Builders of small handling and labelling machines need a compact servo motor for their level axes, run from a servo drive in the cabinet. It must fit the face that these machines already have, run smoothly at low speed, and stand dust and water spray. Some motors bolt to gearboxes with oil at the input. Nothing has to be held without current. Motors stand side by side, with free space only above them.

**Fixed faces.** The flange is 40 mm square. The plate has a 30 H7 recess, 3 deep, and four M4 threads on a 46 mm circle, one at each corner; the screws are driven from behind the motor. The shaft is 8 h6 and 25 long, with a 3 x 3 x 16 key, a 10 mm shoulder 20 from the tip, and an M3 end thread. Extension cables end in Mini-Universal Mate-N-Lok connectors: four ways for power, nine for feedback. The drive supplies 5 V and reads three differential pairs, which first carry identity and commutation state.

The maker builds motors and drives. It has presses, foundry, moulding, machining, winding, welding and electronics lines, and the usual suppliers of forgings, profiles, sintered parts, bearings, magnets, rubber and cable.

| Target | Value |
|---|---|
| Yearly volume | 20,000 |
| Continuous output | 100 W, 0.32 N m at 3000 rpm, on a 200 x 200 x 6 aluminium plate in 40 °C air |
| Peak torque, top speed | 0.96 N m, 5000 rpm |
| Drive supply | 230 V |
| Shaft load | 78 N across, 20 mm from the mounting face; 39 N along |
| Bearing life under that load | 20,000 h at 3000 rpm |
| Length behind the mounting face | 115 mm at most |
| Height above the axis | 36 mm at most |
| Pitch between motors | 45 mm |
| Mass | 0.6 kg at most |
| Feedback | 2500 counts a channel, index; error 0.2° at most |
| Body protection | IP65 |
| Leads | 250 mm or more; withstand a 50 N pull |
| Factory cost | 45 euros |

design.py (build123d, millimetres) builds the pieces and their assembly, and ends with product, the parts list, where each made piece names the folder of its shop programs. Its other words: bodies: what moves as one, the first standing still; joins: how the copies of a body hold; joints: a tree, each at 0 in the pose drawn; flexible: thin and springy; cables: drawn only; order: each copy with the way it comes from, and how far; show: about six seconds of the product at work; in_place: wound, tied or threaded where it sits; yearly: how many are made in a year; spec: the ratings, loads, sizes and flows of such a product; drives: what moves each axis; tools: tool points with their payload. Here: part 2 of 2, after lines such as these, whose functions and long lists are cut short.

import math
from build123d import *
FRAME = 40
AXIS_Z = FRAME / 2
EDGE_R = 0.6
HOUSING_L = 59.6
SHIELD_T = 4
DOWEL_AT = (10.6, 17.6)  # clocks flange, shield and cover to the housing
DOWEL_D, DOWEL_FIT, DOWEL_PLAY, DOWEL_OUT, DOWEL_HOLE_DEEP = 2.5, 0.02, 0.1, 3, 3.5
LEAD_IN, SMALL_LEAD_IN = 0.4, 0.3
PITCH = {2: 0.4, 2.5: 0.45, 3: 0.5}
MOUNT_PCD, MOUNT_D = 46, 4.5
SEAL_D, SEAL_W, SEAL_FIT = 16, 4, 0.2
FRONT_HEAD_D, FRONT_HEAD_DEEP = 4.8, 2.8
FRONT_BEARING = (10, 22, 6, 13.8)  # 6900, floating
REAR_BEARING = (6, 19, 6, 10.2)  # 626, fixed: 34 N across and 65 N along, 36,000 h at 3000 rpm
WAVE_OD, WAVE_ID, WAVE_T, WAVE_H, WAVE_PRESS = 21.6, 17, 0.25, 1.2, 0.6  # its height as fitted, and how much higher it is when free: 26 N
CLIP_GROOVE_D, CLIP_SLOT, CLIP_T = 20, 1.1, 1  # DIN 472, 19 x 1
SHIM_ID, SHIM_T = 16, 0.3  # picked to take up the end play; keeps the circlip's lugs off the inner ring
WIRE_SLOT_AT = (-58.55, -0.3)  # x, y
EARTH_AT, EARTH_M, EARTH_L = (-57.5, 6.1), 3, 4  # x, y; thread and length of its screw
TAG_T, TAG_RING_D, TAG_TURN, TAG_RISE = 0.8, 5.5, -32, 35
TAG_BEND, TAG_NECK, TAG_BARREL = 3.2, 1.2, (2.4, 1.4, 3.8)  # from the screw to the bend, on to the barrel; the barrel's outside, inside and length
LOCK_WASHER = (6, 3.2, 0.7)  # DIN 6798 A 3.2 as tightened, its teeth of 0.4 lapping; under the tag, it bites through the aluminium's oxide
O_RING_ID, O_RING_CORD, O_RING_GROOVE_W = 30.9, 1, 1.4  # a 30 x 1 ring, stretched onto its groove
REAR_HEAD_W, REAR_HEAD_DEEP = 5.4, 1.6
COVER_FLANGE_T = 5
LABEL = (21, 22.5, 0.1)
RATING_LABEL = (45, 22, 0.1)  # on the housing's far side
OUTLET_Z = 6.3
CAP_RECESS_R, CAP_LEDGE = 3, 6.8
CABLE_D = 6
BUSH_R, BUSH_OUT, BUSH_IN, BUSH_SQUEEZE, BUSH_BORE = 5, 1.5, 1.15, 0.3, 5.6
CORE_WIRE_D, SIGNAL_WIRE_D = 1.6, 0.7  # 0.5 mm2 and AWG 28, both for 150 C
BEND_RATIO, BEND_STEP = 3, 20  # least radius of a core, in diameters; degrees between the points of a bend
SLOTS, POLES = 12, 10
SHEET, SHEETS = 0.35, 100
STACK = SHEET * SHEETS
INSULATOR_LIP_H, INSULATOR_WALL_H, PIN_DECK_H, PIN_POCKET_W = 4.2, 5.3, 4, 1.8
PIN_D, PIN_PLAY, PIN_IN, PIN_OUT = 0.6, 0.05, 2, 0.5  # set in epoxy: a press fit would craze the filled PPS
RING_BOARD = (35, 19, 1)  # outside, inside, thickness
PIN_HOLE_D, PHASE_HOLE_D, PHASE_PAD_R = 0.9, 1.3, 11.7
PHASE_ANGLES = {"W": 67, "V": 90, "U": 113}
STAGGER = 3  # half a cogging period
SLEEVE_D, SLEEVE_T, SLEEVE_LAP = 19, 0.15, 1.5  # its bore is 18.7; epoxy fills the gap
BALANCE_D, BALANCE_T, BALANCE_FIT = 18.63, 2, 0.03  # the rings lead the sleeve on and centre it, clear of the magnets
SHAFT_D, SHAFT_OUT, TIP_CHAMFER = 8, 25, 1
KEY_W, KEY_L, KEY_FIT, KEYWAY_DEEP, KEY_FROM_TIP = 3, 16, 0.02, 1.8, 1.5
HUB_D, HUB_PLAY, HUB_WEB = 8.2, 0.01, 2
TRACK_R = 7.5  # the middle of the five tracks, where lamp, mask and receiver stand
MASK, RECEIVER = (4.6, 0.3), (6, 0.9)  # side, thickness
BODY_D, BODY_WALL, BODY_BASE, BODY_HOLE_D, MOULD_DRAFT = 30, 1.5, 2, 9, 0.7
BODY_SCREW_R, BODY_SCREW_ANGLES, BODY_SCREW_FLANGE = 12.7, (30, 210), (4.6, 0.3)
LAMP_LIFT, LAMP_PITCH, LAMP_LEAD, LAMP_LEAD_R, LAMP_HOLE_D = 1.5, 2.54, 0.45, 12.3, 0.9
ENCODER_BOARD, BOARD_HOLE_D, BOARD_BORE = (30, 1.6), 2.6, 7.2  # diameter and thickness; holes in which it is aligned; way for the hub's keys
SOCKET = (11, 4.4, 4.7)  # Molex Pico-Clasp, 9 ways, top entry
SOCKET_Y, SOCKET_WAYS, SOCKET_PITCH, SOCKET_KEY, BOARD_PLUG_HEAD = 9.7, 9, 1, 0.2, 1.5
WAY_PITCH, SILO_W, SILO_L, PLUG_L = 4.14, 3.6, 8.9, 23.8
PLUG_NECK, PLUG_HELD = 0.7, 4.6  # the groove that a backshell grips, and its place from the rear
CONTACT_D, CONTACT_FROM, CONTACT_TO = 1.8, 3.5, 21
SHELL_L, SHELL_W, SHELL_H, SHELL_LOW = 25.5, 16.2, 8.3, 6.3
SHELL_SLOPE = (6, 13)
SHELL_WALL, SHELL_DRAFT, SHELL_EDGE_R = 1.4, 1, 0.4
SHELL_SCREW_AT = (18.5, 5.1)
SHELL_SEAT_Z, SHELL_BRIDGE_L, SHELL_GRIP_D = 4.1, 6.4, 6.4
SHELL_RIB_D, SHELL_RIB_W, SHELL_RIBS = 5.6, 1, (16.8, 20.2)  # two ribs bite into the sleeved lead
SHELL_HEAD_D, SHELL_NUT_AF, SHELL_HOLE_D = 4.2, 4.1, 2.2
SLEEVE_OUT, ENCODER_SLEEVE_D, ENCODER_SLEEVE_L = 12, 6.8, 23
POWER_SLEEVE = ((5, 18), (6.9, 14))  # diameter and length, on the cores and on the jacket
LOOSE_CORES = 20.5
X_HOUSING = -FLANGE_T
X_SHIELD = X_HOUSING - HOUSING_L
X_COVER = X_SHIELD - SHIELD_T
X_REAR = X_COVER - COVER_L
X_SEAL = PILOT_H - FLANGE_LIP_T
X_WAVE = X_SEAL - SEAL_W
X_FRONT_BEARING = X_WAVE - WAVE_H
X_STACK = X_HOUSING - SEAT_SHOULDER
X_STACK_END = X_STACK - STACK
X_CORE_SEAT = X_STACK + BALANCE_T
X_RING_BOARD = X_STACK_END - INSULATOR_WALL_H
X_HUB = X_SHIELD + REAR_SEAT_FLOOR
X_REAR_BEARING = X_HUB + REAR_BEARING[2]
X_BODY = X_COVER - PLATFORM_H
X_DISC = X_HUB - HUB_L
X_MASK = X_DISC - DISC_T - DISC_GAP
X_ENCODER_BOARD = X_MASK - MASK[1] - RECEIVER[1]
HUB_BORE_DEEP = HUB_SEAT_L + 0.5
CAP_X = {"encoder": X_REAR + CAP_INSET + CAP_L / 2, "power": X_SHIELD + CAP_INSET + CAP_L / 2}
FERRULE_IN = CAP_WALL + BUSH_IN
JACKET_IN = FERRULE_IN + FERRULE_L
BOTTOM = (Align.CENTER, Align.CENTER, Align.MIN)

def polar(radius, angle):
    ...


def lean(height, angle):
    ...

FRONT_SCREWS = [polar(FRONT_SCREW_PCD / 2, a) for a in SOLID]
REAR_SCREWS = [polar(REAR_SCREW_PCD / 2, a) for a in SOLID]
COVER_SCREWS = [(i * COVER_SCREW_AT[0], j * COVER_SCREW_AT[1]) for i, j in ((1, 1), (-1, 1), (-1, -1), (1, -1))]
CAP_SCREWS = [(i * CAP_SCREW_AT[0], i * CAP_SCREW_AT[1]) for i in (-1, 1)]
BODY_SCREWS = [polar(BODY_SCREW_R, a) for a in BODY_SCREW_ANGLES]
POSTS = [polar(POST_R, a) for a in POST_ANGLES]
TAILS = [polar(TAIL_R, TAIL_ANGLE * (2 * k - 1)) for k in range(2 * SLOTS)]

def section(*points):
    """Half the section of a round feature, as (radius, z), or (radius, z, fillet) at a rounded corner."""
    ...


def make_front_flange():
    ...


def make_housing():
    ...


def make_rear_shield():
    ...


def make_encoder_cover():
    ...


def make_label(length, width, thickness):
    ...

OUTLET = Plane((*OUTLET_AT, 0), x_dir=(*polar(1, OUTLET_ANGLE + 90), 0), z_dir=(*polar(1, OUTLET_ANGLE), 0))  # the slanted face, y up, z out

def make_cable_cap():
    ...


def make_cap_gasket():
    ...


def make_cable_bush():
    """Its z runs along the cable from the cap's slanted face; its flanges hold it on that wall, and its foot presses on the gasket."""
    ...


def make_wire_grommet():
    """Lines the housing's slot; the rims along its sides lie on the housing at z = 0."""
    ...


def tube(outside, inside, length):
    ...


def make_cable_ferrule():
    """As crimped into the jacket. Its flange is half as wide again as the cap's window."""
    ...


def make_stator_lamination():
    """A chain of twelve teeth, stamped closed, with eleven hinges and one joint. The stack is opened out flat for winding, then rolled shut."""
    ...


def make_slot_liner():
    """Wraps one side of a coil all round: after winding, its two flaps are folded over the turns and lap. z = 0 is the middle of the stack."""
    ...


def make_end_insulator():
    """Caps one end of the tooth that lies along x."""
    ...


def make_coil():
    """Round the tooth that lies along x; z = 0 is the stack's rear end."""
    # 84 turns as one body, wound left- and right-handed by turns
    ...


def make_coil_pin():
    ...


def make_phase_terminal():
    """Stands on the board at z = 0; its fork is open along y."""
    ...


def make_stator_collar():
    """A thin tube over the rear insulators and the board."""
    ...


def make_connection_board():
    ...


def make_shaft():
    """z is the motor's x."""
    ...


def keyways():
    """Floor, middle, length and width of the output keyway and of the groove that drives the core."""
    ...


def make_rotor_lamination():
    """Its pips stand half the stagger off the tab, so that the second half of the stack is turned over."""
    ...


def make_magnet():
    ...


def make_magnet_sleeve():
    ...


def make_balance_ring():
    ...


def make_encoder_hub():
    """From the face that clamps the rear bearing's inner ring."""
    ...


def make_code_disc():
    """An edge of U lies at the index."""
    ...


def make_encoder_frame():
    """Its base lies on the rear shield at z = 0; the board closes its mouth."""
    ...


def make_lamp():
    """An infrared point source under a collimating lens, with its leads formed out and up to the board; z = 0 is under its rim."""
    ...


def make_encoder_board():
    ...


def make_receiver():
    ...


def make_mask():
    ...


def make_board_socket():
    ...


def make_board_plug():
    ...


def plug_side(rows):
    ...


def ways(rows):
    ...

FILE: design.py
def plug_housing(rows):
    side = plug_side(rows)
    with BuildPart() as plug:
        with BuildSketch(Plane.YZ.offset(SILO_L)):
            RectangleRounded(side, side, 0.4)
        extrude(amount=PLUG_L - SILO_L)
        with BuildSketch(Plane.YZ) as silos:
            with Locations(*ways(rows)):
                Rectangle(SILO_W, SILO_W)
            chamfer(silos.vertices().group_by(Axis.Y)[0], 0.8)  # keys it to its mate
            fillet(silos.vertices(), 0.3)
        extrude(amount=SILO_L)
        for start, length, diameter in ((0, SILO_L, 2.8), (SILO_L, PLUG_L, CONTACT_D), (PLUG_L - SILO_L, SILO_L, 3)):
            with BuildSketch(Plane.YZ.offset(start)):
                with Locations(*ways(rows)):
                    Circle(diameter / 2)
            extrude(amount=length, mode=Mode.SUBTRACT)
        with BuildSketch(Plane.XZ):  # rocking latch: hook, lever and its root
            with Locations((0, side / 2)):
                Polygon((3.6, 2.6), (5.4, 0.8), (6.2, 0.8), (6.2, 1.8), (9.4, 1.8), (9.4, 0), (10.6, 0), (10.6, 1.8), (16.4, 2.6), (16.4, 3.8), (14.4, 3.8), (14.2, 3.3), (3.6, 3), align=None)
        extrude(amount=1.9, both=True)
        if rows == 3:
            with BuildSketch(Plane.YZ.offset(PLUG_L - PLUG_HELD)):
                Rectangle(side, side)
                Rectangle(side - 2 * PLUG_NECK, side - 2 * PLUG_NECK, mode=Mode.SUBTRACT)
            extrude(amount=SHELL_WALL + 0.1, mode=Mode.SUBTRACT)
    return plug.part


def make_power_plug():
    return plug_housing(2)


def make_encoder_plug():
    return plug_housing(3)


def make_contact():
    """A crimp pin along z, from its tip."""
    r, length = CONTACT_D / 2, CONTACT_TO - CONTACT_FROM
    with BuildPart() as pin:
        revolve(section((0, 0), (0.4, 0), (0.68, 0.6), (0.68, 5), (r, 5.4), (r, length), (r - 0.15, length), (r - 0.15, length - 4), (0, length - 4)), Axis.Z)
    return pin.part


def shell_skin():
    with BuildPart() as skin:
        with BuildSketch():
            with Locations((SHELL_L / 2, 0)):
                RectangleRounded(SHELL_L, SHELL_W, EDGE_R)
        extrude(amount=SHELL_H, taper=SHELL_DRAFT)
        with BuildSketch(Plane.XZ):
            Polygon((SHELL_SLOPE[0], SHELL_H), (SHELL_SLOPE[1], SHELL_LOW), (SHELL_L, SHELL_LOW), (SHELL_L, SHELL_H), align=None)
        extrude(amount=SHELL_W, both=True, mode=Mode.SUBTRACT)
        fillet([e for e in skin.edges() if e.bounding_box().min.Z > SHELL_LOW - 0.01], SHELL_EDGE_R)
    return skin.part


def shell_room():
    plug, (x, _) = plug_side(3) + 0.1, SHELL_SCREW_AT
    neck, low = plug - 2 * PLUG_NECK, SHELL_LOW - SHELL_WALL
    with BuildPart() as room:
        for start, end, width, height in ((-SHELL_WALL, PLUG_HELD, neck, neck / 2), (SHELL_WALL, PLUG_HELD + 0.3, plug, plug / 2), (PLUG_HELD, x - SHELL_BRIDGE_L / 2, SHELL_W - 2 * SHELL_WALL, SHELL_H - SHELL_WALL),
                                          (x + SHELL_BRIDGE_L / 2, SHELL_L - SHELL_WALL, SHELL_W - 2 * SHELL_WALL, low)):
            with BuildSketch():
                with Locations(((start + end) / 2, 0)):
                    Rectangle(end - start, width + 2 * lean(height, SHELL_DRAFT) * (start < PLUG_HELD))
            extrude(amount=height, taper=SHELL_DRAFT)
        with BuildSketch(Plane.XZ):
            Polygon((SHELL_SLOPE[0], SHELL_H - SHELL_WALL), (SHELL_SLOPE[1], low), (SHELL_L, low), (SHELL_L, SHELL_H), (SHELL_SLOPE[0], SHELL_H), align=None)
        extrude(amount=SHELL_W, both=True, mode=Mode.SUBTRACT)
        with BuildSketch(Plane.YZ.offset(SHELL_SLOPE[1])):
            Circle(SHELL_GRIP_D / 2)
        extrude(amount=SHELL_L - SHELL_SLOPE[1])
        with Locations(*[Plane.YZ.offset(rib - SHELL_RIB_W / 2) for rib in SHELL_RIBS]):
            add(tube(SHELL_GRIP_D, SHELL_RIB_D, SHELL_RIB_W), mode=Mode.SUBTRACT)
    return room.part


def make_backshell_half():
    """Both halves are alike: one pocket takes a screw's head, the other the opposite screw's nut."""
    x, y = SHELL_SCREW_AT
    with BuildPart() as half:
        add(shell_skin())
        add(shell_room(), mode=Mode.SUBTRACT)
        with BuildSketch(Plane.XY.offset(SHELL_SEAT_Z)):
            with Locations((x, -y)):
                Circle(SHELL_HEAD_D / 2)
            with Locations((x, y)):
                RegularPolygon(SHELL_NUT_AF / 2, 6, major_radius=False)
        extrude(amount=SHELL_H, mode=Mode.SUBTRACT)
        with Locations((x, y), (x, -y)):
            Hole(SHELL_HOLE_D / 2)
    return half.part


def make_encoder_sleeve():
    """As fitted: necked where the backshell grips it, and pressed into the jacket under each rib."""
    grip, bite, held = SHELL_GRIP_D / 2, SHELL_RIB_D / 2, ENCODER_SLEEVE_L - SLEEVE_OUT
    half, wall = SHELL_RIB_W / 2, (SHELL_GRIP_D - CABLE_D) / 2
    necks = [(r, rib - SHELL_L + held + z) for rib in SHELL_RIBS for r, z in ((grip, -2 * half), (bite, -half), (bite, half), (grip, 2 * half))]
    with BuildPart() as sleeve:
        revolve(section((CABLE_D / 2, 0), (grip, 0), *necks, (grip, held), (ENCODER_SLEEVE_D / 2, held + 1), (ENCODER_SLEEVE_D / 2, ENCODER_SLEEVE_L), (CABLE_D / 2, ENCODER_SLEEVE_L),
                        *[(r - wall, z) for r, z in necks[::-1]]), Axis.Z)
    return sleeve.part


def make_power_sleeve():
    (thin, on_cores), (thick, on_jacket) = POWER_SLEEVE
    end = on_cores + on_jacket
    with BuildPart() as sleeve:
        revolve(section((thin / 2 - 0.4, 0), (thin / 2, 0), (thin / 2 + 0.3, on_cores - 1.5), (thick / 2, on_cores + 0.5), (thick / 2, end), (CABLE_D / 2, end), (CABLE_D / 2, on_cores + 0.7), (thin / 2 - 0.1, on_cores - 1.3)), Axis.Z)
    return sleeve.part


# ---- Standard parts


def make_screw(size, length, head_d, head_h, drive, point=0.0):
    """drive: the width of a hexagon socket, or "cross"."""
    r, c = size / 2, 0.12 * size
    with BuildPart() as screw:
        revolve(section((0, -length), (r - (0.7 * r if point else c), -length), (r, (point or c) - length), (r, 0), (head_d / 2, 0), (head_d / 2, head_h), (0, head_h)), Axis.Z)
        fillet(screw.edges().group_by(Axis.Z)[-1], 0.1 * head_h if head_h == size else 0.7 * head_h)
        with BuildSketch(Plane.XY.offset(head_h)):
            if drive == "cross":
                Rectangle(0.55 * head_d, 0.13 * head_d)
                Rectangle(0.13 * head_d, 0.55 * head_d)
            else:
                RegularPolygon(drive / 2, 6, major_radius=False)
        extrude(amount=-0.6 * head_h, mode=Mode.SUBTRACT)
    return screw.part


def make_frame_screw():
    flange, thick = BODY_SCREW_FLANGE
    with BuildPart() as screw:
        add(make_screw(2, 6, 3.8, 2, 1.5))
        Cylinder(flange / 2, thick, align=BOTTOM)
    return screw.part


def make_nut():
    with BuildPart() as nut:
        with BuildSketch():
            RegularPolygon(2, 6, major_radius=False)
            Circle(1, mode=Mode.SUBTRACT)
        extrude(amount=1.6)
    return nut.part


def make_lock_washer():
    with BuildPart() as washer:
        add(tube(*LOCK_WASHER))
        with PolarLocations(LOCK_WASHER[0] / 2, 9):
            Box(1, 0.2, 2, mode=Mode.SUBTRACT)  # its teeth are drawn as slits
    return washer.part


def make_dowel(length):
    with BuildPart() as pin:
        Cylinder(DOWEL_D / 2, length, align=BOTTOM)
        chamfer(pin.edges().filter_by(GeomType.CIRCLE), 0.3)
    return pin.part


def ball_track(bore, outside, width, play=0.0):
    with BuildPart() as track:
        with Locations((0, 0, width / 2)):
            Torus((bore + outside) / 4, 0.28 * (outside - bore) / 2 + play)
    return track.part


def make_inner_ring(bore, outside, width, ring):
    with BuildPart() as inner:
        add(tube(ring, bore, width))
        chamfer(inner.edges().filter_by(GeomType.CIRCLE).group_by(SortBy.RADIUS)[0], 0.3)
        add(ball_track(bore, outside, width, 0.02), mode=Mode.SUBTRACT)
    return inner.part


def make_outer_ring(bore, outside, width, ring):
    # the balls, as one ring, and the two seals are part of it
    inner, race, outer, c = ring / 2 + 0.05, outside / 2 - (ring - bore) / 2, outside / 2, 0.3
    with BuildPart() as bearing:
        revolve(section((inner, c), (race, c), (race, 0), (outer - c, 0), (outer, c), (outer, width - c), (outer - c, width), (race, width), (race, width - c), (inner, width - c)), Axis.Z)
        add(ball_track(bore, outside, width))
    return bearing.part


def make_wave_washer():
    """At its free height: it preloads the front bearing's outer ring."""
    wave = (WAVE_H + WAVE_PRESS - WAVE_T) / 2
    rims = [Edge.make_spline([(*polar(d / 2, a), wave + wave * math.cos(math.radians(3 * a))) for a in range(0, 360, 10)], periodic=True) for d in (WAVE_ID, WAVE_OD)]
    with BuildPart() as washer:
        extrude(Face.make_surface_from_curves(*rims), WAVE_T, dir=(0, 0, 1))
    return washer.part


def make_circlip():
    outer, band, lug, gap, hole = CLIP_GROOVE_D / 2, 2.2, 4.1, 5, 2
    with BuildPart() as clip:
        with BuildSketch():
            Circle(outer)
            with Locations((0, -0.2 * band)):
                Circle(outer - 0.8 * band, mode=Mode.SUBTRACT)
            with Locations(*[(i * (gap + lug) / 2, -math.sqrt((outer - lug / 2 - 0.05) ** 2 - ((gap + lug) / 2) ** 2)) for i in (-1, 1)]):
                Circle(lug / 2)
                Circle(hole / 2, mode=Mode.SUBTRACT)
            Rectangle(gap + 0.4, 2 * outer, align=(Align.CENTER, Align.MAX), mode=Mode.SUBTRACT)
        extrude(amount=CLIP_T)
    return clip.part


def make_shaft_seal():
    """Its open side, at z = 0, faces out toward the gearbox's oil; the lip is drawn into the shaft."""
    lip, outer = FRONT_BEARING[0] / 2, (SEAL_D + SEAL_FIT) / 2
    with BuildPart() as seal:
        revolve(section((outer, 0), (outer, SEAL_W - 0.3), (outer - 0.3, SEAL_W), (lip + 0.6, SEAL_W), (lip + 0.6, SEAL_W - 1.4), (lip - 0.25, 1.2), (lip + 0.5, 0.5), (lip + 1.4, 0.5), (lip + 1.5, SEAL_W - 1),
                        (outer - 1, SEAL_W - 1), (outer - 1, 0)), Axis.Z)
    return seal.part


def make_o_ring():
    with BuildPart() as ring:
        Torus((O_RING_ID + O_RING_CORD) / 2, O_RING_CORD / 2)
    return ring.part


def make_key():
    with BuildPart() as key:
        with BuildSketch():
            SlotOverall(KEY_L, KEY_W)
        extrude(amount=KEY_W)
        chamfer(key.edges().group_by(Axis.Z)[0] + key.edges().group_by(Axis.Z)[-1], 0.2)
    return key.part


TAG_TAIL = Pos(TAG_BEND, 0, 0) * Rot(0, -TAG_RISE, 0)  # its x runs up the tag's neck and barrel


def make_earth_tag():
    """A crimp ring terminal with its barrel bent up toward the lead."""
    outside, inside, length = TAG_BARREL
    with BuildPart() as tag:
        with BuildSketch():
            Circle(TAG_RING_D / 2)
            Rectangle(TAG_BEND, outside, align=(Align.MIN, Align.CENTER))
            Circle(LOCK_WASHER[1] / 2, mode=Mode.SUBTRACT)
        extrude(amount=TAG_T)
        with Locations(TAG_TAIL):
            Box(TAG_NECK + TAG_T, outside, TAG_T, align=(Align.MIN, Align.CENTER, Align.MIN))
        with Locations(TAG_TAIL * Pos(TAG_NECK, 0, outside / 2) * Rot(0, 90, 0)):
            Cylinder(outside / 2, length, align=BOTTOM)
            Cylinder(inside / 2, length, align=BOTTOM, mode=Mode.SUBTRACT)
    return tag.part


# ---- Places


def fore(x, at=(0, 0), turn=0):
    """On the axis at x, z toward the shaft's tip."""
    return Plane((x, 0, AXIS_Z), x_dir=(0, 1, 0), z_dir=(1, 0, 0)).location * Location((*at, 0), (0, 0, turn))


def aft(x, at=(0, 0), turn=0):
    """On the axis at x, z toward the encoder."""
    return Plane((x, 0, AXIS_Z), x_dir=(0, -1, 0), z_dir=(-1, 0, 0)).location * Location((*at, 0), (0, 0, turn))


def encoder(x, at=(0, 0)):
    """As aft, with the optics at the top and the socket at the bottom."""
    return aft(x, turn=180) * Pos(*at)


CAPS = {name: Pos(x, 0, FRAME) for name, x in CAP_X.items()}
OUTLETS = {name: cap * OUTLET.location for name, cap in CAPS.items()}
EARTH_TAG = Location((*EARTH_AT, FRAME + LOCK_WASHER[2]), (0, 0, TAG_TURN))
ENCODER_PLUG = Location((16.4, 122.6, SHELL_H), (0, 0, -56.5))
POWER_PLUG = Pos(-6.5, 97.8, 12.4) * Rot(0, 0, -44) * Rot(0, 3, 0) * Rot(-120, 0, 0)
SHELL = ENCODER_PLUG * Pos(PLUG_L - PLUG_HELD, 0, 0)
SHELL_HALVES = [SHELL, SHELL * Rot(180, 0, 0)]
MAGNET_PLACES = [face(x, turn=90 + STAGGER / 2 + (k + 0.5) * 360 / POLES) for x, face in ((X_STACK, aft), (X_STACK_END, fore)) for k in range(POLES)]
ALONG_X = Rot(0, 90, 0)
TEETH = [k * 360 / SLOTS for k in range(SLOTS)]
FORKS = {name: aft(X_RING_BOARD - RING_BOARD[2], polar(PHASE_PAD_R, angle), 90 - angle) for name, angle in PHASE_ANGLES.items()}

if __name__ == "__main__":
    stator_lamination, rotor_lamination, slot_liner, coil, magnet = make_stator_lamination(), make_rotor_lamination(), make_slot_liner(), make_coil(), make_magnet()
    insulator, balance_ring, contact, shell_half, nut = make_end_insulator(), make_balance_ring(), make_contact(), make_backshell_half(), make_nut()
    cap, gasket, bush, ferrule = make_cable_cap(), make_cap_gasket(), make_cable_bush(), make_cable_ferrule()
    coil_pin, phase_terminal = make_coil_pin(), make_phase_terminal()
    front_screw, rear_screw = make_screw(2.5, 8, 4.5, 2.5, 2), make_screw(2.5, 8, 5, 2.1, "cross")
    cover_screw, cap_screw = make_screw(2, 8, 3.8, 2, 1.5), make_screw(2, 10, 3.7, 1.3, 1.3)
    frame_screw, board_screw, shell_screw = make_frame_screw(), make_screw(2.2, 6.5, 4.2, 1.8, "cross", 1.8), make_screw(2, 10, 4, 1.6, "cross")
    assembly = Compound(children=[
        fore(X_HOUSING) * make_housing(),  # Housing-1
        fore(0) * make_front_flange(),  # Front flange-1
        fore(X_SHIELD) * make_rear_shield(),  # Rear shield-1
        aft(X_COVER) * make_encoder_cover(),  # Encoder cover-1
        aft(X_REAR) * make_label(*LABEL),  # Warning label-1
        Location((X_HOUSING - HOUSING_L / 2, FRAME / 2, AXIS_Z), (-90, 0, 0)) * make_label(*RATING_LABEL),  # Rating label-1
        *[fore(-FRONT_HEAD_DEEP, at) * front_screw for at in FRONT_SCREWS],  # Flange screw
        *[aft(X_COVER + REAR_HEAD_DEEP, (-x, y), 20) * rear_screw for x, y in REAR_SCREWS],  # Casing screw
        *[aft(X_COVER - COVER_FLANGE_T, at) * cover_screw for at in COVER_SCREWS],  # Cover screw
        fore(X_HOUSING - DOWEL_OUT, DOWEL_AT) * make_dowel(2 * DOWEL_OUT),  # Flange dowel-1
        fore(X_COVER - DOWEL_OUT, DOWEL_AT) * make_dowel(SHIELD_T + 2 * DOWEL_OUT),  # Shield dowel-1
        aft(X_SEAL) * make_shaft_seal(),  # Shaft seal-1
        aft(X_COVER - LEAD_IN - O_RING_GROOVE_W / 2) * make_o_ring(),  # Cover O-ring-1
        aft(X_WAVE + WAVE_PRESS / 2) * make_wave_washer(),  # Wave washer-1
        aft(X_FRONT_BEARING) * make_outer_ring(*FRONT_BEARING),  # Front bearing outer-1
        aft(X_FRONT_BEARING) * make_inner_ring(*FRONT_BEARING),  # Front bearing inner-1
        aft(X_REAR_BEARING) * make_outer_ring(*REAR_BEARING),  # Rear bearing outer-1
        aft(X_REAR_BEARING) * make_inner_ring(*REAR_BEARING),  # Rear bearing inner-1
        fore(X_REAR_BEARING) * tube(REAR_BEARING[1], SHIM_ID, SHIM_T),  # Bearing shim-1
        fore(X_REAR_BEARING + SHIM_T) * make_circlip(),  # Circlip-1
        *[aft(X_STACK - k * SHEET) * stator_lamination for k in range(SHEETS)],  # Stator lamination
        *[face(X_STACK - STACK / 2, turn=turn) * slot_liner for face in (aft, fore) for turn in TEETH],  # Slot liner
        *[face(x, turn=turn) * insulator for face, x in ((fore, X_STACK), (aft, X_STACK_END)) for turn in TEETH],  # End insulator
        *[aft(X_STACK_END - PIN_DECK_H + PIN_IN, at) * coil_pin for at in TAILS],  # Coil pin
        *[aft(X_STACK_END, turn=turn) * coil for turn in TEETH],  # Coil
        aft(X_RING_BOARD) * make_connection_board(),  # Connection board-1
        *[place * phase_terminal for place in FORKS.values()],  # Phase terminal
        aft(X_STACK_END) * make_stator_collar(),  # Stator collar-1
        fore(0) * make_shaft(),  # Shaft-1
        Pos(keyways()[0][1], 0, AXIS_Z + keyways()[0][0]) * make_key(),  # Key-1
        aft(X_CORE_SEAT) * balance_ring,  # Balance ring-1
        fore(X_STACK_END - BALANCE_T) * balance_ring,  # Balance ring-2
        *[(aft(X_STACK - k * SHEET) if k < SHEETS / 2 else fore(X_STACK - (k + 1) * SHEET)) * rotor_lamination for k in range(SHEETS)],  # Rotor lamination
        *[place * magnet for place in MAGNET_PLACES],  # Magnet
        aft(X_STACK + SLEEVE_LAP) * make_magnet_sleeve(),  # Magnet sleeve-1
        aft(X_HUB) * make_encoder_hub(),  # Encoder hub-1
        aft(X_HUB - HUB_BORE_DEEP - HUB_WEB) * make_screw(3, 8, 5.5, 3, 2.5),  # Hub screw-1
        encoder(X_DISC) * make_code_disc(),  # Code disc-1
        encoder(X_BODY) * make_encoder_frame(),  # Encoder frame-1
        *[encoder(X_BODY - BODY_BASE, at) * frame_screw for at in BODY_SCREWS],  # Frame screw
        encoder(X_BODY - BODY_BASE - LAMP_LIFT, (0, -TRACK_R)) * make_lamp(),  # Encoder lamp-1
        encoder(X_MASK, (0, -TRACK_R)) * make_mask(),  # Mask-1
        encoder(X_MASK - MASK[1], (0, -TRACK_R)) * make_receiver(),  # Receiver-1
        encoder(X_ENCODER_BOARD) * make_encoder_board(),  # Encoder board-1
        *[encoder(X_ENCODER_BOARD - ENCODER_BOARD[1], at) * board_screw for at in POSTS],  # Board screw
        encoder(X_ENCODER_BOARD - ENCODER_BOARD[1], (0, SOCKET_Y)) * make_board_socket(),  # Board socket-1
        encoder(X_ENCODER_BOARD - ENCODER_BOARD[1] - 1, (0, SOCKET_Y + SOCKET_KEY)) * make_board_plug(),  # Board plug-1
        *[place * cap for place in CAPS.values()],  # Cable cap
        *[place * gasket for place in CAPS.values()],  # Cap gasket
        *[place * bush for place in OUTLETS.values()],  # Cable bush
        *[place * Pos(0, OUTLET_Z, -FERRULE_IN) * Rot(180, 0, 0) * ferrule for place in OUTLETS.values()],  # Cable ferrule
        *[place * Pos(x, y, CAP_LEDGE) * cap_screw for place in CAPS.values() for x, y in CAP_SCREWS],  # Cap screw
        Pos(*WIRE_SLOT_AT, FRAME) * make_wire_grommet(),  # Wire grommet-1
        EARTH_TAG * make_earth_tag(),  # Earth tag-1
        Pos(*EARTH_AT, FRAME) * make_lock_washer(),  # Earth washer-1
        Pos(*EARTH_AT, FRAME + TAG_T + LOCK_WASHER[2]) * make_screw(EARTH_M, EARTH_L, 5.6, 2.4, "cross"),  # Earth screw-1
        POWER_PLUG * make_power_plug(),  # Power plug-1
        ENCODER_PLUG * make_encoder_plug(),  # Encoder plug-1
        *[plug * Pos(CONTACT_FROM, y, z) * ALONG_X * contact for plug, n in ((POWER_PLUG, 2), (ENCODER_PLUG, 3)) for y, z in ways(n)],  # Contact
        *[place * shell_half for place in SHELL_HALVES],  # Backshell half
        *[place * Pos(SHELL_SCREW_AT[0], -SHELL_SCREW_AT[1], SHELL_SEAT_Z) * shell_screw for place in SHELL_HALVES],  # Backshell screw
        *[place * Pos(*SHELL_SCREW_AT, SHELL_SEAT_Z) * nut for place in SHELL_HALVES],  # Backshell nut
        SHELL * Pos(SHELL_L + SLEEVE_OUT - ENCODER_SLEEVE_L, 0, 0) * ALONG_X * make_encoder_sleeve(),  # Encoder sleeve-1
        POWER_PLUG * Pos(PLUG_L + LOOSE_CORES, 0, 0) * ALONG_X * make_power_sleeve(),  # Power sleeve-1
    ])


# ---- Wiring


def spot(place, x=0.0, y=0.0, z=0.0):
    return (place * Pos(x, y, z)).position


def heading(place, x, y, z):
    return spot(place, x, y, z) - spot(place)


def course(points, start, end):
    """(point, direction) through points, leaving the first along start and meeting the last along end."""
    points = [Vector(p) for p in points]
    turns = [Vector(start), *((b - a).normalized() + (c - b).normalized() for a, b, c in zip(points, points[1:], points[2:])), Vector(end)]
    return [(p, w.normalized()) for p, w in zip(points, turns)]


def beside(run, left, up):
    """The way of a core inside its jacket."""
    sides = [Vector(0, 0, 1).cross(w).normalized() for _, w in run]
    return [(p + side * left + w.cross(side) * up, w) for (p, w), side in zip(run, sides)]


def bent(points, radius):
    """(point, direction) along straight legs whose corners are rounded to radius."""
    points = [Vector(p) for p in points]
    ways = [(b - a).normalized() for a, b in zip(points, points[1:])]
    run = [(points[0], ways[0])]
    for corner, a, b in zip(points[1:], ways, ways[1:]):
        angle = a.get_angle(b)
        reach, steps = lean(radius, angle / 2), math.ceil(angle / BEND_STEP)
        arc = Edge.make_tangent_arc(corner - a * reach, a, corner + b * reach)
        run += [(arc @ (k / steps), arc % (k / steps)) for k in range(steps + 1)]
    run.append((points[-1], ways[-1]))
    return [stop for stop, after in zip(run, run[1:]) if (after[0] - stop[0]).length > radius / 20] + run[-1:]


def abreast(points, start):
    """The corners of a wire that starts beside the first of points and keeps its place in the bundle."""
    ways = [(b - a).normalized() for a, b in zip(points, points[1:])]
    corners = [start]
    for corner, a, b in zip(points[1:], ways, [*ways[1:], ways[-1]]):
        corners.append(corners[-1] + a * ((corner - corners[-1]).dot(a + b) / a.dot(a + b)))
    return corners


def backward(run):
    return [(p, -w) for p, w in run[::-1]]


def cable(d, finish, run):
    return {"d": d, "finish": finish, "through": [["frame", [round(v, 3) for v in p], [round(v, 3) for v in Vector(w).normalized()]] for p, w in run]}


def jacket(name, points, plug, enters, ends):
    outlet = OUTLETS[name]
    return course([spot(outlet, 0, OUTLET_Z, -JACKET_IN), spot(outlet, 0, OUTLET_Z, BUSH_OUT), *points, spot(plug, enters), spot(plug, ends)], OUT, heading(plug, -1, 0, 0))


# x, y, z: down through the cover's slot, then a loop behind the board: slack to draw the cover off and reach the plug
SERVICE_LOOP = ((-91.2, 0.6, FRAME + OUTLET_Z), (-91.2, 0.6, 31), (-93.5, 11.5, 25.5), (-96, -13, 20), (-96.3, 0, 16))
CORE_STRAIGHT = 2.7  # from the jacket's mouth to the corner of a core's first bend
FORK_DROP = 3.6  # from the housing's top to the corner where a phase turns toward its terminal
OUT = heading(OUTLETS["power"], 0, 0, 1)
SLEEVE_MOUTH = PLUG_L + LOOSE_CORES
POWER_RUN = jacket("power", [(-35.5, -11, 46.5), (-16.5, -17.5, 47.5), (4.5, -24, 47), (26, -31.5, 44.5), (52, -38.5, 37.5), (73, -37, 24), (83.5, -19, 9), (72.5, 10, 4.5), (58.5, 31, 7.5)],
                   POWER_PLUG, SLEEVE_MOUTH + POWER_SLEEVE[0][1] + POWER_SLEEVE[1][1], SLEEVE_MOUTH + POWER_SLEEVE[0][1] + 1)
ENCODER_RUN = jacket("encoder", [(-70.5, -12.5, 45.7), (-37, -24, 40), (2.5, -37, 32), (36, -43, 25.5), (60.5, -38, 21), (72.5, -22, 17), (72, 10, 11.5), (65.5, 36.5, 8.5), (55.5, 60.5, 8.3)],
                     SHELL, SHELL_L + SLEEVE_OUT, SHELL_L + SLEEVE_OUT - ENCODER_SLEEVE_L)
POWER_CORES = [("PE", "green", 1, -1), ("W", "black", -1, -1), ("V", "white", -1, 1), ("U", "red", 1, 1)]  # by plug way: colour, and its quarter of the jacket
SIGNAL_CORES = ["blue", "violet", "brown", "pink", "orange", "white", "red", "black", "grey"]  # A+, A-, B+, B-, Z+, Z-, +5 V, 0 V, shield


def power_cores():
    """Each runs unbroken from its terminal on the board, or from the earth tag, through the jacket to its contact."""
    back, r, bend, cores = heading(POWER_PLUG, -1, 0, 0), CORE_WIRE_D / 2, BEND_RATIO * CORE_WIRE_D, []
    for (name, colour, left, up), (y, z) in zip(POWER_CORES, ways(2)):
        inside = beside([*POWER_RUN, (spot(POWER_PLUG, SLEEVE_MOUTH), back)], left * r, up * r)
        mouth = inside[0][0]
        if name == "PE":
            start = [spot(EARTH_TAG * TAG_TAIL, TAG_NECK, 0, TAG_BARREL[0] / 2), mouth - OUT * CORE_STRAIGHT]
        else:
            fork = spot(FORKS[name], z=X_RING_BOARD - RING_BOARD[2] - WIRE_SLOT_AT[0])
            slot = (WIRE_SLOT_AT[0], WIRE_SLOT_AT[1] + (list(FORKS).index(name) - 1) * CORE_WIRE_D)
            start = [fork, (*slot, FRAME - FORK_DROP), (*slot, mouth.Z), mouth - OUT * (CORE_STRAIGHT + r * (left > 0))]
        cores.append(cable(CORE_WIRE_D, colour + " plastic", [*bent([*start, mouth], bend), *inside[1:], (spot(POWER_PLUG, PLUG_L, y, z), back), (spot(POWER_PLUG, CONTACT_TO, y, z), back)]))
    return cores

def signal_cores():
    """From the board's plug, round a loop, up through the cover's slot and the jacket, to the contacts."""
    # the pairs are drawn untwisted, and the braid as its drain wire
    back, top, step, cores = heading(SHELL, -1, 0, 0), ENCODER_BOARD[1] + SOCKET[2] + BOARD_PLUG_HEAD, SIGNAL_WIRE_D + 0.05, []
    mouth = ENCODER_RUN[0][0]
    middle = [mouth, mouth - OUT * (CORE_STRAIGHT / 2), *map(Vector, SERVICE_LOOP)]
    runs = {(y, z): beside(ENCODER_RUN, -y / WAY_PITCH * step, z / WAY_PITCH * step) for y, z in ways(3)}
    loops = {way: abreast(middle, run[0][0]) for way, run in runs.items()}
    for k, (colour, (y, z)) in enumerate(zip(SIGNAL_CORES, sorted(loops, key=lambda way: loops[way][-1].Y))):
        way = spot(encoder(X_ENCODER_BOARD, ((k - SOCKET_WAYS // 2) * SOCKET_PITCH, SOCKET_Y + SOCKET_KEY)), z=top)
        start = backward(bent([*loops[y, z], (loops[y, z][-1].X, way.Y, way.Z), way], BEND_RATIO * SIGNAL_WIRE_D))
        cores.append(cable(SIGNAL_WIRE_D, colour + " plastic", [*start, *runs[y, z][1:], (spot(ENCODER_PLUG, PLUG_L, y, z), back), (spot(ENCODER_PLUG, CONTACT_TO, y, z), back)]))
    return cores


def copies(name, count, first=1):
    return [f"{name}-{k}" for k in range(first, first + count)]


def put(names, way, travel):
    return {"put": [names] if isinstance(names, str) else names, "from": [round(v, 4) for v in way], "travel": travel}


def one_by_one(names, way, travel):
    return [put(name, way, travel) for name in names]


def screw_thread(size, length):
    return [{"male": True, "d": size, "pitch": PITCH[size], "from": [0, 0, 0], "to": [0, 0, -length]}]


FRONT, REAR, UP, DOWN = (1, 0, 0), (-1, 0, 0), (0, 0, 1), (0, 0, -1)
STATOR_STACK, ROTOR_STACK = copies("Stator lamination", SHEETS), copies("Rotor lamination", SHEETS)
COILS, LINERS, MAGNETS = copies("Coil", SLOTS), copies("Slot liner", 2 * SLOTS), copies("Magnet", 2 * POLES)
FRONT_CAPS, REAR_CAPS, PINS, TERMINALS = copies("End insulator", SLOTS), copies("End insulator", SLOTS, SLOTS + 1), copies("Coil pin", 2 * SLOTS), copies("Phase terminal", 3)
RECEIVER_UNIT = "six-channel optical encoder receiver, QFN 6 x 6, with its reticle bonded on within 0.02, x20 interpolator and lamp current control, 5 V 10 mA, -40 to 125 C"
LOCKED_SCREWS = [("Hub screw-1", "Shaft-1"), *[(name, "Rear shield-1") for name in copies("Frame screw", 2) + copies("Cover screw", 4)], *[(name, "Encoder cover-1") for name in copies("Cap screw", 2)],
                 *[(name, "Housing-1") for name in copies("Flange screw", 2) + copies("Casing screw", 2) + copies("Cap screw", 2, 3)]]
BLACK_PAINT, BLACK_PLASTIC, NYLON = "#141416 paint", "#1c1c1e plastic", "#e4d9b8 plastic"

product = {
    "name": "AC servo motor, 100 W, 40 mm flange",
    "yearly": 20000,
    "pieces": {
        "Housing": {"folder": "housing", "material": "aluminium 6063-T6", "finish": BLACK_PAINT},
        "Front flange": {"folder": "front_flange", "material": "aluminium A380", "finish": BLACK_PAINT},
        "Rear shield": {"folder": "rear_shield", "material": "aluminium A380", "finish": BLACK_PAINT},
        "Encoder cover": {"folder": "encoder_cover", "material": "aluminium A380", "finish": BLACK_PAINT},
        "Stator lamination": {"folder": "stator_lamination", "material": "electrical steel M270-35A", "finish": "grey steel"},
        "End insulator": {"folder": "end_insulator", "material": "PPS-GF40", "finish": "#c9b892 plastic"},
        "Connection board": {"folder": "connection_board", "material": "FR4", "finish": "green plastic"},
        "Shaft": {"folder": "shaft", "material": "steel C45", "finish": "bright steel"},
        "Rotor lamination": {"folder": "rotor_lamination", "material": "electrical steel M270-35A", "finish": "grey steel"},
        "Magnet sleeve": {"folder": "magnet_sleeve", "material": "stainless steel 304", "finish": "stainless steel"},
        "Balance ring": {"folder": "balance_ring", "material": "brass C360", "finish": "brass"},
        "Encoder hub": {"folder": "encoder_hub", "material": "aluminium 6061-T6", "finish": "aluminium"},
        "Encoder frame": {"folder": "encoder_frame", "material": "PBT-GF30 V0", "finish": BLACK_PLASTIC},
        "Encoder board": {"folder": "encoder_board", "material": "FR4", "finish": "green plastic"},
        "Cable cap": {"folder": "cable_cap", "material": "PA6-GF30 V0", "finish": BLACK_PLASTIC},
        "Cap gasket": {"folder": "cap_gasket", "material": "rubber NBR", "finish": "black rubber"},
        "Cable bush": {"folder": "cable_bush", "material": "rubber NBR", "finish": "black rubber"},
        "Wire grommet": {"folder": "wire_grommet", "material": "rubber NBR", "finish": "black rubber"},
        "Backshell half": {"folder": "backshell_half", "material": "PA6-GF30", "finish": BLACK_PLASTIC},
        "Coil": {"bought": "enamelled copper winding wire 0.265 mm, class F, 7.7 m wound in place as 84 turns of a motor winding, 1 A", "material": "copper", "finish": "copper", "grams": 3.8},
        "Coil pin": {"bought": "terminal pin 0.6 x 4.8, tinned phosphor bronze, 3 A", "material": "phosphor bronze", "finish": "tinned", "grams": 0.012},
        "Phase terminal": {"bought": "forked solder terminal 2 x 2.2, shank 1.1, tinned brass, 7 A", "material": "brass, tinned", "finish": "tinned", "grams": 0.06},
        "Stator collar": {"bought": "insulating tube of aramid laminate 35.3 x 0.2 x 10.6, notched, class F, 6 kV", "material": "aramid paper", "finish": "#efe9d5 plastic", "grams": 0.25},
        "Slot liner": {"bought": "pre-creased slot liner of aramid laminate 0.15, class F, 5 kV, 44 long", "material": "aramid paper", "finish": "#efe9d5 plastic", "grams": 0.1},
        "Magnet": {"bought": "sintered NdFeB arc magnet N48SH, 17.5 x 4.1 x 2.1 +0/-0.05, ground and nickel-plated", "material": "NdFeB", "finish": "nickel", "grams": 0.97},
        "Front bearing outer": {"bought": "BEARING 6900"},
        "Front bearing inner": {"bought": "BEARING 6900"},
        "Rear bearing outer": {"bought": "BEARING 626"},
        "Rear bearing inner": {"bought": "BEARING 626"},
        "Wave washer": {"bought": "wave spring washer for a bearing of 22 outside, 21.6 x 17 x 0.25, free height 1.8, 26 N at 1.2", "material": "spring steel", "finish": "bright steel", "grams": 0.28, "flexible": True},
        "Bearing shim": {"bought": "precision shim ring 16 x 19 x 0.3", "material": "steel", "finish": "bright steel", "grams": 0.19},
        "Circlip": {"bought": "bore circlip DIN 472 19 x 1, groove 20 x 1.1", "material": "spring steel", "finish": "blackened spring steel", "grams": 0.8, "flexible": True},
        "Shaft seal": {"bought": "rotary shaft seal 10 x 16 x 4, type A, nbr", "material": "rubber NBR", "finish": "black rubber", "grams": 1},
        "Cover O-ring": {"bought": "O-ring 30 x 1, NBR 70", "material": "rubber NBR", "finish": "black rubber", "grams": 0.1},
        "Key": {"bought": "parallel key DIN6885 A 3 x 3 x 16, steel C45", "material": "steel C45", "finish": "bright steel", "grams": 1.08},
        "Flange dowel": {"bought": "ISO2338 2.5x6"},
        "Shield dowel": {"bought": "ISO2338 2.5x10"},
        "Flange screw": {"bought": "ISO4762 M2.5x8", "finish": "blackened steel"},
        "Casing screw": {"bought": "ISO7045 M2.5x8", "finish": "zinc steel"},
        "Cover screw": {"bought": "ISO4762 M2x8", "finish": "blackened steel"},
        "Cap screw": {"bought": "button head socket screw M2 x 10", "material": "steel", "finish": "blackened steel", "grams": 0.3, "threads": screw_thread(2, 10)},
        "Hub screw": {"bought": "ISO4762 M3x8", "finish": "blackened steel"},
        "Frame screw": {"bought": "flanged socket screw M2 x 6, flange 4.6", "material": "steel", "finish": "zinc steel", "grams": 0.3, "threads": screw_thread(2, 6)},
        "Board screw": {"bought": "TAPPING 2.2x6.5", "finish": "zinc steel"},
        "Earth screw": {"bought": "ISO7045 M3x4", "finish": "zinc steel"},
        "Backshell screw": {"bought": "ISO7045 M2x10", "finish": "zinc steel"},
        "Backshell nut": {"bought": "ISO4032 M2", "finish": "zinc steel"},
        "Earth washer": {"bought": "serrated lock washer DIN 6798 A 3.2", "material": "spring steel", "finish": "zinc steel", "grams": 0.06},
        "Earth tag": {"bought": "bare crimp ring terminal M3 for 0.5 mm2, barrel bent up, earth, 19 A", "material": "copper, tinned", "finish": "tinned", "grams": 0.25},
        "Code disc": {"bought": "electroformed nickel code disc 19.8 x 7.7 x 0.2, 125 slits, index and three commutation tracks for 10 poles", "material": "nickel", "finish": "nickel", "grams": 0.33},
        "Mask": {"bought": RECEIVER_UNIT, "material": "glass", "finish": "clear", "grams": 0.02},
        "Receiver": {"bought": RECEIVER_UNIT, "material": "epoxy", "finish": "black plastic", "grams": 0.09},
        "Encoder lamp": {"bought": "infrared point-source LED with collimating lens for encoders, parallel beam 5 mm, 850 nm, 1.5 V 20 mA, -40 to 125 C, leads formed", "material": "glass", "finish": "#aab4d0 plastic", "grams": 0.35},
        "Board socket": {"bought": "Molex Pico-Clasp socket 501331-0907, 9 ways, 1 A, 105 C", "material": "PA6", "finish": NYLON, "grams": 0.2},
        "Board plug": {"bought": "Molex Pico-Clasp plug 501330-0900 with contacts, 9 ways, 1 A, 105 C", "material": "PA6", "finish": "white plastic", "grams": 0.15},
        "Power plug": {"bought": "Mini-Universal Mate-N-Lok plug housing 172167-1, 4 ways, 600 V", "material": "PA6", "finish": NYLON, "grams": 1.5},
        "Encoder plug": {"bought": "Mini-Universal Mate-N-Lok plug housing 172169-1, 9 ways", "material": "PA6", "finish": NYLON, "grams": 3},
        "Contact": {"bought": "Mini-Universal Mate-N-Lok crimp pin, 7 A", "material": "brass, tinned", "finish": "tinned", "grams": 0.15},
        "Cable ferrule": {"bought": "crimp flange for a 6 mm lead, barrel 7 x 3, flange 11.6 x 8.8, cable clamp for strain relief", "material": "brass", "finish": "brass", "grams": 0.7},
        "Encoder sleeve": {"bought": "heat-shrink sleeve 8/4 x 23", "material": "polyolefin", "finish": "black rubber", "grams": 0.2},
        "Power sleeve": {"bought": "heat-shrink sleeve 8/4 x 32", "material": "polyolefin", "finish": "black rubber", "grams": 0.3},
        "Warning label": {"bought": "self-adhesive film label 21 x 22.5, printed with the hot-surface warning sign", "material": "PET", "finish": "#c9c9c6 plastic", "grams": 0.06},
        "Rating label": {"bought": "self-adhesive film label 45 x 22", "material": "PET", "finish": "#c9c9c6 plastic", "grams": 0.13},
    },
    "bodies": {
        "frame": ["Housing-1"],
        "rotor": ["Shaft-1", "Key-1", "Front bearing inner-1", "Rear bearing inner-1", *copies("Balance ring", 2), *ROTOR_STACK, *MAGNETS, "Magnet sleeve-1", "Encoder hub-1", "Hub screw-1", "Code disc-1"],
    },
    "joins": [
        *[[sheet, "Housing-1", "press"] for sheet in STATOR_STACK],
        *[[a, b, "glue"] for stack in (STATOR_STACK, ROTOR_STACK) for a, b in zip(stack, stack[1:])],  # bonding varnish
        *[[name, sheet, "glue"] for names, sheet in ((FRONT_CAPS, STATOR_STACK[0]), (REAR_CAPS, STATOR_STACK[-1])) for name in names],  # tongues, coils and impregnating varnish
        *[[a, b, "glue"] for k, name in enumerate(COILS) for a, b in ((LINERS[k], name), (LINERS[SLOTS + (SLOTS // 2 - k) % SLOTS], name), (name, REAR_CAPS[k]))],  # impregnating varnish
        *[[pin, other, how] for k, pin in enumerate(PINS) for other, how in ((REAR_CAPS[k // 2], "glue"), (COILS[k // 2], "solder"), ("Connection board-1", "solder"))],
        *[[name, "Connection board-1", "solder"] for name in TERMINALS],
        *[[name, other, "glue"] for name in REAR_CAPS for other in ("Connection board-1", "Stator collar-1")],  # the varnish bonds board and collar to the insulators' walls
        *[[ring, "Shaft-1", "press"] for ring in ("Balance ring-1", "Balance ring-2", "Front bearing inner-1", "Rear bearing inner-1", "Key-1")],
        *[[sheet, "Shaft-1", "glue"] for sheet in ROTOR_STACK],  # retaining compound; the tabs carry the torque
        [ROTOR_STACK[0], "Balance ring-1", "glue"], [ROTOR_STACK[-1], "Balance ring-2", "glue"],
        *[[name, "Magnet sleeve-1", "glue"] for name in MAGNETS],  # each magnet is also bonded to the fifty sheets under it, between their pips
        ["Magnet sleeve-1", "Balance ring-1", "glue"], ["Magnet sleeve-1", "Balance ring-2", "glue"],
        ["Flange dowel-1", "Front flange-1", "press"], ["Shield dowel-1", "Rear shield-1", "press"], ["Shaft seal-1", "Front flange-1", "press"], ["Wire grommet-1", "Housing-1", "press"],
        ["Circlip-1", "Rear shield-1", "snap"],
        ["Front flange-1", "Housing-1", "glue"], ["Rear shield-1", "Housing-1", "glue"],  # liquid gasket: it only seals, and parts once the screws are out
        *[[screw, held, "glue"] for screw, held in LOCKED_SCREWS],  # medium threadlocker: it seals the thread, and a key undoes it
        ["Code disc-1", "Encoder hub-1", "glue"], ["Encoder lamp-1", "Encoder frame-1", "glue"],
        *[[name, "Encoder board-1", "solder"] for name in ("Encoder lamp-1", "Receiver-1", "Board socket-1")],
        ["Board plug-1", "Board socket-1", "press"],  # a latch that fingers undo
        *[[name, "Power plug-1" if k < 4 else "Encoder plug-1", "press"] for k, name in enumerate(copies("Contact", 13))],  # they latch by lances that are not drawn
        ["Warning label-1", "Encoder cover-1", "glue"], ["Rating label-1", "Housing-1", "glue"],
    ],
    "joints": [{"name": "shaft", "type": "hinge", "on": "frame", "moves": "rotor", "at": [0, 0, AXIS_Z], "axis": [1, 0, 0]}],
    "drives": [{"joint": "shaft", "by": [STATOR_STACK[SHEETS // 4], "Magnet-1"], "rated": 0.32, "peak": 0.96, "speed": 30000, "brake": False}],
    "tools": [{"on": "Shaft-1", "at": [SHAFT_OUT, 0, AXIS_Z], "payload_kg": 8}],
    # Phases U, V, W: from the drive's inverter, 230 V, 0.95 A rated, 2.8 A peak; power plug (7 A), cores of 0.5 mm2, forked terminals, connection board, pins, coils, star point.
    # Earth: power plug, green core, crimped ring on its own M3 screw, over a serrated washer on bare housing; flange, shield and cover by their bare seats and screws.
    # Encoder: 5 V and up to 0.15 A from the drive's feedback input; encoder plug, eight cores and shield, board plug, encoder board.
    # The board feeds the receiver, which regulates the lamp (16 mA at most), and drives the pairs A, B and Z; at power-up A and B first send the motor's identity and the state of U, V and W.
    # No brake and no fan. Fuses, overload protection and the stop circuit are the drive's, in its cabinet.
    "cables": [
        cable(CABLE_D, "black rubber", POWER_RUN),
        cable(CABLE_D, "black rubber", ENCODER_RUN),
        *power_cores(),
        *signal_cores(),
    ],
    "order": [
        {"group": "housing", "steps": [
            put("Housing-1", UP, 50),
            {"group": "stator", "steps": [
                *one_by_one(STATOR_STACK, REAR, 5),
                put(LINERS[:SLOTS], REAR, 45),  # the chain of teeth lies open from here until the coils are wound and the flaps folded; it is drawn shut
                put(LINERS[SLOTS:], REAR, 45),
                *one_by_one(FRONT_CAPS, FRONT, 10),
                *one_by_one(REAR_CAPS, REAR, 10),
                put(PINS, REAR, 10),
                {"put": COILS, "in_place": "wound"},  # in layers, on the open teeth; each end is wrapped round its pin and soldered
                {"group": "ring board", "steps": [put("Connection board-1", UP, 20), put(TERMINALS, REAR, 5)]},
                put("@ring board", REAR, 10),
                put("Stator collar-1", REAR, 15),
            ]},
            put("@stator", REAR, 60),  # on a mandrel keyed into the slot mouths, with the hot housing nested by its flats; 2 degrees either way will do
            put("Wire grommet-1", UP, 10),
            put("Earth washer-1", UP, 10),
            put("Earth tag-1", UP, 10),  # crimped on the lead beforehand
            put("Earth screw-1", UP, 10),
            put("Cap gasket-2", UP, 10),
            put("Cable bush-2", UP, 15),  # bushes, ferrules and sleeves are threaded on their leads and come with them
            put("Cable ferrule-2", UP, 15),  # the three phases go down through the grommet into their forks, and are soldered through the open rear end
            put("Cable cap-2", UP, 20),
            put(copies("Cap screw", 2, 3), UP, 15),
        ]},
        {"group": "rotor", "steps": [
            put("Shaft-1", UP, 20),
            put("Balance ring-1", REAR, 65),
            *one_by_one(ROTOR_STACK, REAR, 65),
            *[put(name, heading(place, 1, 0, 0), 10) for name, place in zip(MAGNETS, MAGNET_PLACES)],
            put("Balance ring-2", REAR, 30),
            put("Magnet sleeve-1", REAR, 65),
            put(["Front bearing inner-1", "Front bearing outer-1"], FRONT, 40),
        ]},
        put("@rotor", UP, 50),  # the motor is built up on its rotor
        put("Wave washer-1", FRONT, 30),
        {"group": "flange", "steps": [put("Front flange-1", UP, 20), put("Flange dowel-1", REAR, 10), put("Shaft seal-1", REAR, 15)]},
        put("@flange", FRONT, 40),  # from here until the casing is closed, the shaft sits in the nest: a collet on its output end, with an anvil at the shoulder
        put("@housing", REAR, 80),  # on a slide in line with the nest, so that the magnets can't strike the bore
        put(copies("Flange screw", 2), FRONT, 15),
        {"group": "shield", "steps": [put("Rear shield-1", UP, 20), put("Shield dowel-1", REAR, 15), put(["Rear bearing outer-1", "Rear bearing inner-1"], FRONT, 12), put("Bearing shim-1", FRONT, 8),
                                      put("Circlip-1", FRONT, 8), put("Cover O-ring-1", REAR, 8)]},
        put("@shield", REAR, 25),  # pressed on by the inner ring, against the anvil; the casing floats on its slide, so no ball carries the press's force
        put(copies("Casing screw", 2), REAR, 15),
        {"group": "lamp", "steps": [put("Encoder frame-1", UP, 20), put("Encoder lamp-1", REAR, 20)]},
        put("@lamp", REAR, 20),
        put(copies("Frame screw", 2), REAR, 25),
        {"group": "disc", "steps": [put("Encoder hub-1", UP, 20), put("Code disc-1", REAR, 5)]},
        put("@disc", REAR, 25),
        put("Hub screw-1", REAR, 20),  # left slack
        {"group": "board", "steps": [put("Encoder board-1", UP, 20), put(["Receiver-1", "Mask-1"], FRONT, 5), put("Board socket-1", REAR, 8)]},
        put("@board", REAR, 10),
        put(copies("Board screw", 2), REAR, 12),
        # The encoder is set while it works, on a test lead:
        # 1. With the shaft turning, the board is shifted in its holes until the receiver's signals peak, within 0.03, and its screws are tightened.
        # 2. Direct current holds the rotor. Through the board's bore the hollow key turns the hub until U switches at the index, and holds it while the hub screw is tightened.
        # 3. With the motor driven, the frame is turned in its slots until U's edge meets the back-EMF within 2 electrical degrees; its screws are tightened through the board's notches.
        # With those three screws undone, the encoder comes off as one unit.
        put("Board plug-1", REAR, 8),
        put("Encoder cover-1", REAR, 40),
        put(copies("Cover screw", 4), REAR, 40),
        put("Cap gasket-1", UP, 10),
        put("Cable bush-1", UP, 15),
        put("Cable ferrule-1", UP, 15),
        put("Cable cap-1", UP, 20),
        put(copies("Cap screw", 2), UP, 15),
        put(["Power plug-1", "Encoder plug-1"], UP, 30),
        put(copies("Contact", 4), heading(POWER_PLUG, 1, 0, 0), 21),
        put(copies("Contact", 9, 5), heading(ENCODER_PLUG, 1, 0, 0), 21),
        put(["Power sleeve-1", "Encoder sleeve-1"], UP, 15),
        put("Backshell half-1", UP, 15),
        put("Backshell half-2", DOWN, 15),
        put("Backshell nut-1", UP, 6),
        put("Backshell nut-2", DOWN, 6),
        put("Backshell screw-1", UP, 15),
        put("Backshell screw-2", DOWN, 15),
        put("Key-1", UP, 6),
        put("Warning label-1", REAR, 5),
        put("Rating label-1", (0, 1, 0), 5),
    ],
    "show": [{"move": {"shaft": 1080}, "seconds": 2.5}, {"move": {"shaft": 990}, "seconds": 0.7}, {"move": {"shaft": 900}, "seconds": 0.7}, {"move": {"shaft": 0}, "seconds": 2.1}],
    # The IP number is the body's; the plugs are open. The rated torque needs a mounting plate of 200 x 200 x 6 aluminium to take the heat.
    "spec": {"grams": 500, "volts": 230, "watts": 100, "ip": 65, "mates": [["Front flange-1", f"PCD {MOUNT_PCD}"]],
             "loads": [{"on": "Shaft-1", "newtons": 78, "way": [0, 0, -1], "at": [20, 0, AXIS_Z]}, {"on": "Shaft-1", "newtons": 39, "way": [-1, 0, 0], "at": [SHAFT_OUT, 0, AXIS_Z]}, {"joint": "shaft", "newton_metres": 0.96}]},
}
